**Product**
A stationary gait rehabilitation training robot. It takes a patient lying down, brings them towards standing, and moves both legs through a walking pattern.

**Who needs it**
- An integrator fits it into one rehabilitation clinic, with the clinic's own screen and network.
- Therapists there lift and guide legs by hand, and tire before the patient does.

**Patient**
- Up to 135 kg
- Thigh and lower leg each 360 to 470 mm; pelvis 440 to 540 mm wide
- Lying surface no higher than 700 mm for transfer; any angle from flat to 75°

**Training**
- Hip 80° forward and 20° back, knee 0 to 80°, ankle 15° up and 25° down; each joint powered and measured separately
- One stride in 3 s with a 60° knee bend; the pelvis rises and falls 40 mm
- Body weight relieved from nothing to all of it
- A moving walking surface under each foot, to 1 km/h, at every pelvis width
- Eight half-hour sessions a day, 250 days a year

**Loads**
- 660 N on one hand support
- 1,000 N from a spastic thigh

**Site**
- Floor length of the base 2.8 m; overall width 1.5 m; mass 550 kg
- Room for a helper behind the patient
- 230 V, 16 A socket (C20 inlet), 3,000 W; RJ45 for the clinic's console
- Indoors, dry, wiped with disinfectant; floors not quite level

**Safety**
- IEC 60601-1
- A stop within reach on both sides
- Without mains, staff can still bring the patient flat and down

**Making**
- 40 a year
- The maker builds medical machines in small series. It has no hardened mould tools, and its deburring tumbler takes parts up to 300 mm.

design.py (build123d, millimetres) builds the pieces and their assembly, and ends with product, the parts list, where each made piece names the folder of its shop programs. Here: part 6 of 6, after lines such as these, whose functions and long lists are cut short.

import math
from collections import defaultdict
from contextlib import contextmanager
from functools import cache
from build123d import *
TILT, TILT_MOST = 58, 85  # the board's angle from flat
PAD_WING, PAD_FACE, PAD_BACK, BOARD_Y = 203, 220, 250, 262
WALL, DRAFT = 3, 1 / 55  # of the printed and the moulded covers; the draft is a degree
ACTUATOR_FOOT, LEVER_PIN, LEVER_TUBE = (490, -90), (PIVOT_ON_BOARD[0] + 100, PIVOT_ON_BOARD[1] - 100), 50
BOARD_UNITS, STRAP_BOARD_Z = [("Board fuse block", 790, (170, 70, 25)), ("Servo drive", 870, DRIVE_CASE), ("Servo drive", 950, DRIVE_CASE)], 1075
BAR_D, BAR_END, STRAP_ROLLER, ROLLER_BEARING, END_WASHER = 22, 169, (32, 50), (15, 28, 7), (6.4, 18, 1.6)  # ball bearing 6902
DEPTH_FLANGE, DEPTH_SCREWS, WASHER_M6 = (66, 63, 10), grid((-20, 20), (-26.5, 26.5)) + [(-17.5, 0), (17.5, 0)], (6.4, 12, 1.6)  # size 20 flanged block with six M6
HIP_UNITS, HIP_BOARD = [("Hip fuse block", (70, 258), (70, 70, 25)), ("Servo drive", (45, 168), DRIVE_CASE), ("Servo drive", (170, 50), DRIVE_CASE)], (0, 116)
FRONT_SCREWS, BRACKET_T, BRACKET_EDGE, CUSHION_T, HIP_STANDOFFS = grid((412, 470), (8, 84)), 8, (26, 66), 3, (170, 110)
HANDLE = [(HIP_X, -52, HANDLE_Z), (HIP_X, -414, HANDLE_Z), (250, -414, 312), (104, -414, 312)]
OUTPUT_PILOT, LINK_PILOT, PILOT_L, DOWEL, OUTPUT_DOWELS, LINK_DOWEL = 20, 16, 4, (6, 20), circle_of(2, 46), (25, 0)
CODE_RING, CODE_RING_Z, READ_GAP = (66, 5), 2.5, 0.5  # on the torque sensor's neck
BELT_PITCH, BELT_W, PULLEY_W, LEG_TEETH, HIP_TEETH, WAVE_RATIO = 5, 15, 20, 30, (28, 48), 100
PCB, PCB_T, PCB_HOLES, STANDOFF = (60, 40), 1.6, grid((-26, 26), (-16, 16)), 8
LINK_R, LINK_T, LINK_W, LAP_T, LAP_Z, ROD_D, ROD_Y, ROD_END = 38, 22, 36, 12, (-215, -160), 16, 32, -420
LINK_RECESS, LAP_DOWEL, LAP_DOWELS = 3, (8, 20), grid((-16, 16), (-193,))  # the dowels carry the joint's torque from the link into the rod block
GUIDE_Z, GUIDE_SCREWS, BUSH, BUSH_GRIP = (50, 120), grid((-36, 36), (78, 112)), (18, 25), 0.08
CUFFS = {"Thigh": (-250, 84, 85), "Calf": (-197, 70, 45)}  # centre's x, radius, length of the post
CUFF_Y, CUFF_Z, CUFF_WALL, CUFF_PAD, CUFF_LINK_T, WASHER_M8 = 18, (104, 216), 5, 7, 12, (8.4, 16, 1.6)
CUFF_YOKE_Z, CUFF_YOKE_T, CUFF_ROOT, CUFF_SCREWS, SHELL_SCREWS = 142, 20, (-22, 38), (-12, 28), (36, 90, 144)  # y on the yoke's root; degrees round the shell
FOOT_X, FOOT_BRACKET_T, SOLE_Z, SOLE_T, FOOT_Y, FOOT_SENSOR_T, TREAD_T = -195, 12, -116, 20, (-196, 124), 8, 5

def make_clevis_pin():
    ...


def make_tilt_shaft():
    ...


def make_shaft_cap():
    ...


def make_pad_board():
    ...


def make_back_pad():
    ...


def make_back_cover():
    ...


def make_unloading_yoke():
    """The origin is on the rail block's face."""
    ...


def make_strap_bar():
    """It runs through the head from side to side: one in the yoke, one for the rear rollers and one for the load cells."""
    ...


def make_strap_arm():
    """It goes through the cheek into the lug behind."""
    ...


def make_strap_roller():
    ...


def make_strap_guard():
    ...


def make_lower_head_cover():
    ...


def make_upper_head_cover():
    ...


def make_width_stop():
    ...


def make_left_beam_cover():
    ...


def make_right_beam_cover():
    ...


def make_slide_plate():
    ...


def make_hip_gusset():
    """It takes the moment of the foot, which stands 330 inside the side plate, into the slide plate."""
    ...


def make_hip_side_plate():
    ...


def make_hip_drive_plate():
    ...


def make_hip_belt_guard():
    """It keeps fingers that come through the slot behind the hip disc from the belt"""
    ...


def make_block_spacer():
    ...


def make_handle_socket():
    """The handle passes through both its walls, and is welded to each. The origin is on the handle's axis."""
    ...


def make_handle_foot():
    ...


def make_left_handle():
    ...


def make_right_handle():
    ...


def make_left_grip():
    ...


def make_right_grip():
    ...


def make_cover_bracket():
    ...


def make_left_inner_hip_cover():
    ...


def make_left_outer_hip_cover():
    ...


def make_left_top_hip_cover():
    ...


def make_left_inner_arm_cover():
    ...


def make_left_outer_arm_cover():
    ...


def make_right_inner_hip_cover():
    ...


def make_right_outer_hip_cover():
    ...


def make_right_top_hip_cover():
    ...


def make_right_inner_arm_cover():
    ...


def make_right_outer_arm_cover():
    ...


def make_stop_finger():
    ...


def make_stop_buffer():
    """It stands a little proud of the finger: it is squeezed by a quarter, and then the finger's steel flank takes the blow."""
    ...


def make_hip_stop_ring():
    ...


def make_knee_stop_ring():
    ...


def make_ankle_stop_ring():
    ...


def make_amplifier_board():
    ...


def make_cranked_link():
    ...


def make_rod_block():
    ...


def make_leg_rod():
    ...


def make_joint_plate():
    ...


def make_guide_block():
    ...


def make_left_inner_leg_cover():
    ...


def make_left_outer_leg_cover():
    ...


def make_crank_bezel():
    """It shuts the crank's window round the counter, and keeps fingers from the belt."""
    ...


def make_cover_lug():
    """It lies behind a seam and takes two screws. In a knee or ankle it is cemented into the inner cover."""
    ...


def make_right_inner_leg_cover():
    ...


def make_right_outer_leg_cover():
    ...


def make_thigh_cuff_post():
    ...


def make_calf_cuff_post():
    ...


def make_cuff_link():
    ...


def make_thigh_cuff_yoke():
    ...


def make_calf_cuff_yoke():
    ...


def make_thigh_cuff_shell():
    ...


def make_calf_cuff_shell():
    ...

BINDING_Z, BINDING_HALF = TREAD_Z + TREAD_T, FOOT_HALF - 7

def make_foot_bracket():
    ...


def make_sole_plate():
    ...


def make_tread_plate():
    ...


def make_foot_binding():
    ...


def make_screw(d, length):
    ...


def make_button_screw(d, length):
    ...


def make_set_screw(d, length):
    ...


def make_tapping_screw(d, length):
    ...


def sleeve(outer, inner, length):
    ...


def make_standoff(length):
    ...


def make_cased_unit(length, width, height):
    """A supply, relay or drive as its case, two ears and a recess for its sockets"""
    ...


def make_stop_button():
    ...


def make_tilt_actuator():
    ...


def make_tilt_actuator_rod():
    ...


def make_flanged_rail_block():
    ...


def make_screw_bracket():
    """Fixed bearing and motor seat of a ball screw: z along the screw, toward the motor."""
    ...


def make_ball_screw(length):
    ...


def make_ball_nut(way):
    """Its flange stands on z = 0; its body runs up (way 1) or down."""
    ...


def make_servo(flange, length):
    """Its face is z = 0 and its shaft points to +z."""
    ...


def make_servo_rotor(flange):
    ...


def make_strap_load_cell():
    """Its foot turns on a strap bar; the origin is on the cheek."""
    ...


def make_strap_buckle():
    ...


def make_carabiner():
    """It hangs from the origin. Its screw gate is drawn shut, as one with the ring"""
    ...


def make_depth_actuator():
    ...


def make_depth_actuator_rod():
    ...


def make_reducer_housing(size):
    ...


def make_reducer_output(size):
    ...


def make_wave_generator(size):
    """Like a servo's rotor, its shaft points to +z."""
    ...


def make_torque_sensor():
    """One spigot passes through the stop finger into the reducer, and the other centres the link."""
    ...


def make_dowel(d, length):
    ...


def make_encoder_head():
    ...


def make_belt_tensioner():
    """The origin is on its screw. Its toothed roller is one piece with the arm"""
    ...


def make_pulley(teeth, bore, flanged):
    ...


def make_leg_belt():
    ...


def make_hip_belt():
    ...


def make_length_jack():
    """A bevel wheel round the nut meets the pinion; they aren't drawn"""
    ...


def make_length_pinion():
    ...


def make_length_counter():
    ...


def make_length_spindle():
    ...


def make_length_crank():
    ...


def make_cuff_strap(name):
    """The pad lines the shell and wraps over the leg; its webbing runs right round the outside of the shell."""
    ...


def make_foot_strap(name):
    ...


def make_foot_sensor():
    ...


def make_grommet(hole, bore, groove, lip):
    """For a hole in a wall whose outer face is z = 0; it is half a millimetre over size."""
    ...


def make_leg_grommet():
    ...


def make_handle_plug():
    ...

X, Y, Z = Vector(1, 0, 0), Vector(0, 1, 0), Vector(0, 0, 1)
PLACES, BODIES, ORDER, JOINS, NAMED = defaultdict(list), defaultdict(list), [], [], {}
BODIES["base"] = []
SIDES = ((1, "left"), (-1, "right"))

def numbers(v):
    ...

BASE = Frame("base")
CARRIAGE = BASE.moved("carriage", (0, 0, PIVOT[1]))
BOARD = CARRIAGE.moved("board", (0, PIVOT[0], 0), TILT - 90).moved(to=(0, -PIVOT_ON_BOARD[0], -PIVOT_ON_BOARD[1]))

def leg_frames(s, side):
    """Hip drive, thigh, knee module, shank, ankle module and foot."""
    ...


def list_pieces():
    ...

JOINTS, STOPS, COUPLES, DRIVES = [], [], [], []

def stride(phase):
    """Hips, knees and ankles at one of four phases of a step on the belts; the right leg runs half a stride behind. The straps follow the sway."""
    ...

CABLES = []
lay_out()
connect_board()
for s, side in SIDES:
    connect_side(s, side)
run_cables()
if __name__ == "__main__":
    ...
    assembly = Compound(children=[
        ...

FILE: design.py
        *[at * make_ball_nut(1) for at in PLACES["Sway nut"]],  # Sway nut
        *[at * make_screw(6, 20) for at in PLACES["Screw M6x20, thread lock"]],  # Screw M6x20, thread lock
        *[at * make_servo(60, 170) for at in PLACES["Sway motor"]],  # Sway motor
        *[at * make_servo_rotor(60) for at in PLACES["Sway motor rotor"]],  # Sway motor rotor
        *[at * make_cased_unit(*BOARD_UNITS[0][2]) for at in PLACES["Board fuse block"]],  # Board fuse block
        *[at * make_screw(4, 8) for at in PLACES["Screw M4x8, thread lock"]],  # Screw M4x8, thread lock
        *[at * make_unloading_yoke() for at in PLACES["Unloading yoke"]],  # Unloading yoke
        *[at * make_screw_bracket() for at in PLACES["Unloading screw bracket"]],  # Unloading screw bracket
        *[at * make_ball_screw(215) for at in PLACES["Unloading screw"]],  # Unloading screw
        *[at * make_ball_nut(-1) for at in PLACES["Unloading nut"]],  # Unloading nut
        *[at * make_servo(60, 120) for at in PLACES["Unloading motor"]],  # Unloading motor
        *[at * make_servo_rotor(60) for at in PLACES["Unloading motor rotor"]],  # Unloading motor rotor
        *[at * make_tilt_shaft() for at in PLACES["Tilt shaft"]],  # Tilt shaft
        *[at * make_shaft_cap() for at in PLACES["Shaft cap"]],  # Shaft cap
        *[at * make_set_screw(6, 6) for at in PLACES["Set screw M6x6, thread lock"]],  # Set screw M6x6, thread lock
        *[at * make_tilt_actuator() for at in PLACES["Tilt actuator"]],  # Tilt actuator
        *[at * make_tilt_actuator_rod() for at in PLACES["Tilt actuator rod"]],  # Tilt actuator rod
        *[at * make_clevis_pin() for at in PLACES["Clevis pin"]],  # Clevis pin
        *[at * make_back_cover() for at in PLACES["Back cover"]],  # Back cover
        *[at * make_lower_head_cover() for at in PLACES["Lower head cover"]],  # Lower head cover
        *[at * make_upper_head_cover() for at in PLACES["Upper head cover"]],  # Upper head cover
        *[at * make_tapping_screw(2.9, 9.5) for at in PLACES["Tapping screw 2.9x9.5"]],  # Tapping screw 2.9x9.5
        *[at * make_strap_bar() for at in PLACES["Strap bar"]],  # Strap bar
        *[at * make_set_screw(5, 12) for at in PLACES["Set screw M5x12, thread lock"]],  # Set screw M5x12, thread lock
        *[at * make_button_screw(4, 10) for at in PLACES["Button screw M4x10"]],  # Button screw M4x10
        *[at * make_strap_arm() for at in PLACES["Strap arm"]],  # Strap arm
        *[at * make_strap_roller() for at in PLACES["Strap roller"]],  # Strap roller
        *[at * sleeve(ROLLER_BEARING[1], ROLLER_BEARING[0], ROLLER_BEARING[2]) for at in PLACES["Roller bearing"]],  # Roller bearing
        *[at * sleeve(END_WASHER[1], END_WASHER[0], END_WASHER[2]) for at in PLACES["End washer"]],  # End washer
        *[at * sleeve(BUSH[0] + BUSH_GRIP, ROD_D, BUSH[1]) for at in PLACES["Rod bush"]],  # Rod bush
        *[at * make_strap_guard() for at in PLACES["Strap guard"]],  # Strap guard
        *[at * make_button_screw(6, 16) for at in PLACES["Button screw M6x16, thread lock"]],  # Button screw M6x16, thread lock
        *[at * make_strap_load_cell() for at in PLACES["Strap load cell"]],  # Strap load cell
        *[at * make_button_screw(6, 14) for at in PLACES["Button screw M6x14, thread lock"]],  # Button screw M6x14, thread lock
        *[at * make_strap_buckle() for at in PLACES["Strap buckle"]],  # Strap buckle
        *[at * make_carabiner() for at in PLACES["Carabiner"]],  # Carabiner
        *[at * make_pad_board() for at in PLACES["Pad board"]],  # Pad board
        *[at * make_back_pad() for at in PLACES["Back pad"]],  # Back pad
        *[at * make_button_screw(5, 20) for at in PLACES["Button screw M5x20"]],  # Button screw M5x20
        *[at * make_hip_drive_plate() for at in PLACES["Hip drive plate"]],  # Hip drive plate
        *[at * make_block_spacer() for at in PLACES["Block spacer"]],  # Block spacer
        *[at * make_flanged_rail_block() for at in PLACES["Flanged rail block"]],  # Flanged rail block
        *[at * sleeve(WASHER_M6[1], WASHER_M6[0], WASHER_M6[2]) for at in PLACES["Washer M6"]],  # Washer M6
        *[at * make_screw(6, 35) for at in PLACES["Screw M6x35, thread lock"]],  # Screw M6x35, thread lock
        *[at * make_reducer_housing(32) for at in PLACES["Hip reducer housing"]],  # Hip reducer housing
        *[at * make_reducer_output(32) for at in PLACES["Hip reducer output"]],  # Hip reducer output
        *[at * make_wave_generator(32) for at in PLACES["Hip wave generator"]],  # Hip wave generator
        *[at * make_hip_stop_ring() for at in PLACES["Hip stop ring"]],  # Hip stop ring
        *[at * make_dowel(*DOWEL) for at in PLACES["Dowel"]],  # Dowel
        *[at * make_button_screw(5, 12) for at in PLACES["Button screw M5x12, thread lock"]],  # Button screw M5x12, thread lock
        *[at * make_stop_finger() for at in PLACES["Stop finger"]],  # Stop finger
        *[at * make_stop_buffer() for at in PLACES["Stop buffer"]],  # Stop buffer
        *[at * make_encoder_head() for at in PLACES["Encoder head"]],  # Encoder head
        *[at * make_torque_sensor() for at in PLACES["Hip torque sensor"]],  # Hip torque sensor
        *[at * make_screw(3, 8) for at in PLACES["Screw M3x8, thread lock"]],  # Screw M3x8, thread lock
        *[at * make_torque_sensor() for at in PLACES["Torque sensor"]],  # Torque sensor
        *[at * sleeve(CODE_RING[0], 60.04, CODE_RING[1]) for at in PLACES["Encoder ring"]],  # Encoder ring
        *[at * make_screw(8, 25) for at in PLACES["Screw M8x25, thread lock"]],  # Screw M8x25, thread lock
        *[at * sleeve(6, 3.2, STANDOFF) for at in PLACES["Board spacer"]],  # Board spacer
        *[at * make_amplifier_board() for at in PLACES["Amplifier board"]],  # Amplifier board
        *[at * make_screw(3, 14) for at in PLACES["Screw M3x14, thread lock"]],  # Screw M3x14, thread lock
        *[at * make_screw(3, 16) for at in PLACES["Screw M3x16, thread lock"]],  # Screw M3x16, thread lock
        *[at * make_servo(80, 138) for at in PLACES["Hip motor"]],  # Hip motor
        *[at * make_servo_rotor(80) for at in PLACES["Hip motor rotor"]],  # Hip motor rotor
        *[at * make_pulley(HIP_TEETH[0], 19, True) for at in PLACES["Pulley 28T"]],  # Pulley 28T
        *[at * make_pulley(HIP_TEETH[1], 19, False) for at in PLACES["Plain pulley 48T"]],  # Plain pulley 48T
        *[at * make_screw(6, 18) for at in PLACES["Screw M6x18, thread lock"]],  # Screw M6x18, thread lock
        *[at * make_set_screw(5, 8) for at in PLACES["Set screw M5x8, thread lock"]],  # Set screw M5x8, thread lock
        *[at * make_hip_belt() for at in PLACES["Hip belt"]],  # Hip belt
        *[at * make_belt_tensioner() for at in PLACES["Belt tensioner"]],  # Belt tensioner
        *[at * make_screw(5, 25) for at in PLACES["Screw M5x25, thread lock"]],  # Screw M5x25, thread lock
        *[at * make_hip_belt_guard() for at in PLACES["Hip belt guard"]],  # Hip belt guard
        *[at * make_screw(4, 30) for at in PLACES["Screw M4x30, thread lock"]],  # Screw M4x30, thread lock
        *[at * make_depth_actuator() for at in PLACES["Depth actuator"]],  # Depth actuator
        *[at * make_depth_actuator_rod() for at in PLACES["Depth actuator rod"]],  # Depth actuator rod
        *[at * make_screw(8, 45) for at in PLACES["Screw M8x45, thread lock"]],  # Screw M8x45, thread lock
        *[at * make_left_handle() for at in PLACES["Left handle"]],  # Left handle
        *[at * make_left_grip() for at in PLACES["Left grip"]],  # Left grip
        *[at * make_handle_plug() for at in PLACES["Handle plug"]],  # Handle plug
        *[at * make_hip_side_plate() for at in PLACES["Hip side plate"]],  # Hip side plate
        *[at * make_hip_gusset() for at in PLACES["Hip gusset"]],  # Hip gusset
        *[at * make_handle_socket() for at in PLACES["Handle socket"]],  # Handle socket
        *[at * make_handle_foot() for at in PLACES["Handle foot"]],  # Handle foot
        *[at * make_cover_bracket() for at in PLACES["Cover bracket"]],  # Cover bracket
        *[at * sleeve(12, 4.3, CUSHION_T) for at in PLACES["Cover washer"]],  # Cover washer
        *[at * make_cased_unit(*HIP_UNITS[0][2]) for at in PLACES["Hip fuse block"]],  # Hip fuse block
        *[at * make_slide_plate() for at in PLACES["Slide plate"]],  # Slide plate
        *[at * make_width_stop() for at in PLACES["Width stop"]],  # Width stop
        *[at * make_button_screw(5, 20) for at in PLACES["Button screw M5x20, thread lock"]],  # Button screw M5x20, thread lock
        *[at * make_standoff(HIP_STANDOFFS[0]) for at in PLACES["Standoff 170"]],  # Standoff 170
        *[at * make_standoff(HIP_STANDOFFS[1]) for at in PLACES["Standoff 110"]],  # Standoff 110
        *[at * make_left_inner_arm_cover() for at in PLACES["Left inner arm cover"]],  # Left inner arm cover
        *[at * make_left_outer_arm_cover() for at in PLACES["Left outer arm cover"]],  # Left outer arm cover
        *[at * make_left_beam_cover() for at in PLACES["Left beam cover"]],  # Left beam cover
        *[at * make_left_outer_hip_cover() for at in PLACES["Left outer hip cover"]],  # Left outer hip cover
        *[at * make_grommet(28, 23, (10, 4), 0) for at in PLACES["Outlet bush"]],  # Outlet bush

        *[at * make_stop_button() for at in PLACES["Stop button"]],  # Stop button
        *[at * make_grommet(30, 28, (WALL + 4, 0), 2) for at in PLACES["Hip grommet"]],  # Hip grommet
        *[at * make_left_top_hip_cover() for at in PLACES["Left top hip cover"]],  # Left top hip cover
        *[at * make_left_inner_hip_cover() for at in PLACES["Left inner hip cover"]],  # Left inner hip cover
        *[at * make_button_screw(4, 12) for at in PLACES["Button screw M4x12"]],  # Button screw M4x12
        *[at * make_right_handle() for at in PLACES["Right handle"]],  # Right handle
        *[at * make_right_grip() for at in PLACES["Right grip"]],  # Right grip
        *[at * make_right_inner_arm_cover() for at in PLACES["Right inner arm cover"]],  # Right inner arm cover
        *[at * make_right_outer_arm_cover() for at in PLACES["Right outer arm cover"]],  # Right outer arm cover
        *[at * make_right_beam_cover() for at in PLACES["Right beam cover"]],  # Right beam cover
        *[at * make_right_outer_hip_cover() for at in PLACES["Right outer hip cover"]],  # Right outer hip cover
        *[at * make_right_top_hip_cover() for at in PLACES["Right top hip cover"]],  # Right top hip cover
        *[at * make_right_inner_hip_cover() for at in PLACES["Right inner hip cover"]],  # Right inner hip cover
        *[at * make_joint_plate() for at in PLACES["Joint plate"]],  # Joint plate
        *[at * make_guide_block() for at in PLACES["Guide block"]],  # Guide block
        *[at * make_reducer_housing(25) for at in PLACES["Leg reducer housing"]],  # Leg reducer housing
        *[at * make_reducer_output(25) for at in PLACES["Leg reducer output"]],  # Leg reducer output
        *[at * make_wave_generator(25) for at in PLACES["Leg wave generator"]],  # Leg wave generator
        *[at * make_knee_stop_ring() for at in PLACES["Knee stop ring"]],  # Knee stop ring
        *[at * make_servo(60, 170) for at in PLACES["Knee motor"]],  # Knee motor
        *[at * make_servo_rotor(60) for at in PLACES["Knee motor rotor"]],  # Knee motor rotor
        *[at * make_pulley(LEG_TEETH, 14, True) for at in PLACES["Pulley 30T"]],  # Pulley 30T
        *[at * make_pulley(LEG_TEETH, 14, False) for at in PLACES["Plain pulley 30T"]],  # Plain pulley 30T
        *[at * make_leg_belt() for at in PLACES["Leg belt"]],  # Leg belt
        *[at * make_length_jack() for at in PLACES["Length jack"]],  # Length jack
        *[at * make_length_pinion() for at in PLACES["Length pinion"]],  # Length pinion
        *[at * make_length_spindle() for at in PLACES["Length spindle"]],  # Length spindle
        *[at * make_length_counter() for at in PLACES["Length counter"]],  # Length counter
        *[at * make_screw(4, 45) for at in PLACES["Screw M4x45, thread lock"]],  # Screw M4x45, thread lock
        *[at * make_left_inner_leg_cover() for at in PLACES["Left inner leg cover"]],  # Left inner leg cover
        *[at * make_cover_lug() for at in PLACES["Cover lug"]],  # Cover lug
        *[at * make_leg_grommet() for at in PLACES["Leg grommet"]],  # Leg grommet
        *[at * make_left_outer_leg_cover() for at in PLACES["Left outer leg cover"]],  # Left outer leg cover
        *[at * make_crank_bezel() for at in PLACES["Crank bezel"]],  # Crank bezel
        *[at * make_grommet(24, 0, (8, 4), 0) for at in PLACES["Blanking plug"]],  # Blanking plug
        *[at * make_length_crank() for at in PLACES["Length crank"]],  # Length crank
        *[at * make_set_screw(4, 6) for at in PLACES["Set screw M4x6, thread lock"]],  # Set screw M4x6, thread lock
        *[at * make_cuff_link() for at in PLACES["Cuff link"]],  # Cuff link
        *[at * make_button_screw(6, 25) for at in PLACES["Button screw M6x25, thread lock"]],  # Button screw M6x25, thread lock
        *[at * make_thigh_cuff_yoke() for at in PLACES["Thigh cuff yoke"]],  # Thigh cuff yoke
        *[at * make_thigh_cuff_shell() for at in PLACES["Thigh cuff shell"]],  # Thigh cuff shell
        *[at * make_cuff_strap("Thigh") for at in PLACES["Thigh cuff strap"]],  # Thigh cuff strap
        *[at * make_thigh_cuff_post() for at in PLACES["Thigh cuff post"]],  # Thigh cuff post
        *[at * sleeve(WASHER_M8[1], WASHER_M8[0], WASHER_M8[2]) for at in PLACES["Washer M8"]],  # Washer M8
        *[at * make_screw(8, 110) for at in PLACES["Screw M8x110"]],  # Screw M8x110
        *[at * make_cranked_link() for at in PLACES["Cranked link"]],  # Cranked link
        *[at * make_rod_block() for at in PLACES["Rod block"]],  # Rod block
        *[at * make_dowel(*LAP_DOWEL) for at in PLACES["Lap dowel"]],  # Lap dowel
        *[at * make_leg_rod() for at in PLACES["Leg rod"]],  # Leg rod
        *[at * make_screw(5, 40) for at in PLACES["Screw M5x40, thread lock"]],  # Screw M5x40, thread lock
        *[at * make_screw(4, 40) for at in PLACES["Screw M4x40, thread lock"]],  # Screw M4x40, thread lock
        *[at * make_ankle_stop_ring() for at in PLACES["Ankle stop ring"]],  # Ankle stop ring
        *[at * make_servo(60, 170) for at in PLACES["Ankle motor"]],  # Ankle motor
        *[at * make_servo_rotor(60) for at in PLACES["Ankle motor rotor"]],  # Ankle motor rotor
        *[at * make_calf_cuff_yoke() for at in PLACES["Calf cuff yoke"]],  # Calf cuff yoke
        *[at * make_calf_cuff_shell() for at in PLACES["Calf cuff shell"]],  # Calf cuff shell
        *[at * make_cuff_strap("Calf") for at in PLACES["Calf cuff strap"]],  # Calf cuff strap
        *[at * make_calf_cuff_post() for at in PLACES["Calf cuff post"]],  # Calf cuff post
        *[at * make_screw(8, 70) for at in PLACES["Screw M8x70"]],  # Screw M8x70
        *[at * make_sole_plate() for at in PLACES["Sole plate"]],  # Sole plate
        *[at * make_foot_sensor() for at in PLACES["Foot sensor"]],  # Foot sensor
        *[at * make_screw(6, 16) for at in PLACES["Screw M6x16, thread lock"]],  # Screw M6x16, thread lock
        *[at * make_tread_plate() for at in PLACES["Tread plate"]],  # Tread plate
        *[at * make_foot_binding() for at in PLACES["Foot binding"]],  # Foot binding
        *[at * make_foot_strap("Toe") for at in PLACES["Toe strap"]],  # Toe strap
        *[at * make_tapping_screw(4.2, 13) for at in PLACES["Tapping screw 4.2x13"]],  # Tapping screw 4.2x13
        *[at * make_foot_strap("Instep") for at in PLACES["Instep strap"]],  # Instep strap
        *[at * make_foot_bracket() for at in PLACES["Foot bracket"]],  # Foot bracket
        *[at * make_right_inner_leg_cover() for at in PLACES["Right inner leg cover"]],  # Right inner leg cover
        *[at * make_right_outer_leg_cover() for at in PLACES["Right outer leg cover"]],  # Right outer leg cover
    ])
    product = {
        "name": "Flexbot gait rehabilitation robot",
        "yearly": 40,
        "pieces": list_pieces(),
        "bodies": dict(BODIES),
        "joins": JOINS,
        "joints": JOINTS,
        "stops": STOPS,
        "loops": [{"between": ["tilt rod", "board"], "at": numbers(BOARD.point((0, *LEVER_PIN))), "axis": [1, 0, 0]}],
        "couples": COUPLES,
        "drives": DRIVES,
        "tolerances": {"together": [["Cranked link", "Rod block"]]},
        # A patient of 135 kg: shank and foot on each foot plate, a thigh in each cuff, and the rest on the board.
        "tools": [*[{"on": NAMED[f"{side} foot"], "at": numbers(leg_frames(s, side)[-1].point((FOOT_X, -35, BINDING_Z + 8))), "payload_kg": 9} for s, side in SIDES],
                  *[{"on": NAMED[f"{side} knee cuff"], "at": numbers(leg_frames(s, side)[2].point((CUFFS["Thigh"][0], CUFF_Y + CUFFS["Thigh"][1] - 4, sum(CUFF_Z) / 2))), "payload_kg": 13} for s, side in SIDES],
                  {"on": NAMED["pad"], "at": numbers(BOARD.point((0, PAD_FACE, 330))), "payload_kg": 91}],
        # The whole patient hangs in the straps, or stands on the foot plates: unloading runs from all to nothing.
        "carries": [{"on": [NAMED[f"{side} {part}"] for _, side in SIDES], "newtons": 1325} for part in ("strap roller", "foot tread")]
        + [{"on": [NAMED[f"{side} {part} roller"] for _, side in SIDES], "newtons": 2650, "way": numbers(BOARD.way(way))} for part, way in (("rear", -Y), ("yoke", Y))],  # the straps wrap these by half a turn
        # Rails. 230 V 16 A: inlet (switch, fuses, filter; its earth to a stud on the frame and one on the tray) -> both medical supplies, which isolate the patient: 13 A together.
        # 48 V 52 A, in single cores of 10 mm2: drive supply -> two contactors in series -> main fuse block. From there:
        #   50 A, 2 x 10 mm2 (16 across): left trunk -> board fuse block; 30 A, 4 mm2: drive of lift and tilt; 15 A, 2.5 mm2: drive of both track motors; 20 A, 2.5 mm2: brake chopper.
        #   Board fuse block: 30 A, 4 mm2 (12 across) to each hip's fuse block; 20 A: drive of sway and width; 10 A: drive of unloading.
        #   Hip fuse block: 20 A, 2.5 mm2 to each of two drives: hip motor and depth actuator; knee and ankle motors. A walking leg draws 9 A; the controller holds the sum under 52 A.
        # The brake chopper takes what the motors feed back. Without mains the battery feeds this rail 24 V through a diode, and the board comes down at half speed.
        # 24 V 10 A: logic supply, backed by the battery -> safety relay, fan and controller, and from there with CAN by the right trunk to the drives and the amplifier boards.
        #   The fuse blocks of board and hips each feed their own drives' logic and their amplifier boards through a 1 A fuse, which guards the boards' plugs and thin leads.
        # One hybrid cable brings power, brake and encoder to each motor; the leads from the fuse blocks to the drives are hybrid too.
        # Torque sensor, joint encoder, foot sensor and length potentiometer go to the amplifier board of their joint, and both strap load cells to the one on the board.
        # The boards report on CAN, 500 kbit/s. The bus runs from ankle to ankle, and only those two boards have the terminator's jumper set; the tray's drives and the pendant have a bus of their own.
        # Both stop buttons and the key switch lie in the safety relay's two channels. Its contacts drop both contactors, open both safe-torque-off inputs of every drive,
        # and break the 24 V of all spring brakes. These circuits have their own cable: to the tray's drives, and beside the left trunk to the fuse blocks of board and hips.
        "cables": CABLES,
        "order": ORDER,
        "show": [{"move": {"tilt": -TILT, "lift": -500, "width": -40, "sway": 20, "unloading": 50}, "seconds": 1.4},
                 {"move": {"tilt": 0, "lift": 140, "width": 0, "sway": -20, "left hip depth": 72, "right hip depth": 72}, "seconds": 1.2},
                 {"move": stride(0) | {"tilt": TILT_MOST - TILT, "lift": 240}, "seconds": 0.8},
                 *[{"move": stride(phase), "seconds": 0.4} for phase in range(8)]],
        "spec": {"grams": 430000, "volts": 230, "watts": 3000,
                 "loads": [{"on": NAMED["left handle"], "newtons": 660, "way": numbers(BOARD.way(-Z)), "at": numbers(BOARD.point((170, *HANDLE[-1][1:])))},
                           {"on": NAMED["left knee cuff yoke"], "newtons": 1000, "way": numbers(leg_frames(*SIDES[0])[2].way(Y)),
                            "at": numbers(leg_frames(*SIDES[0])[2].point((CUFFS["Thigh"][0], CUFF_Y + CUFFS["Thigh"][1], CUFF_YOKE_Z)))}]},
    }
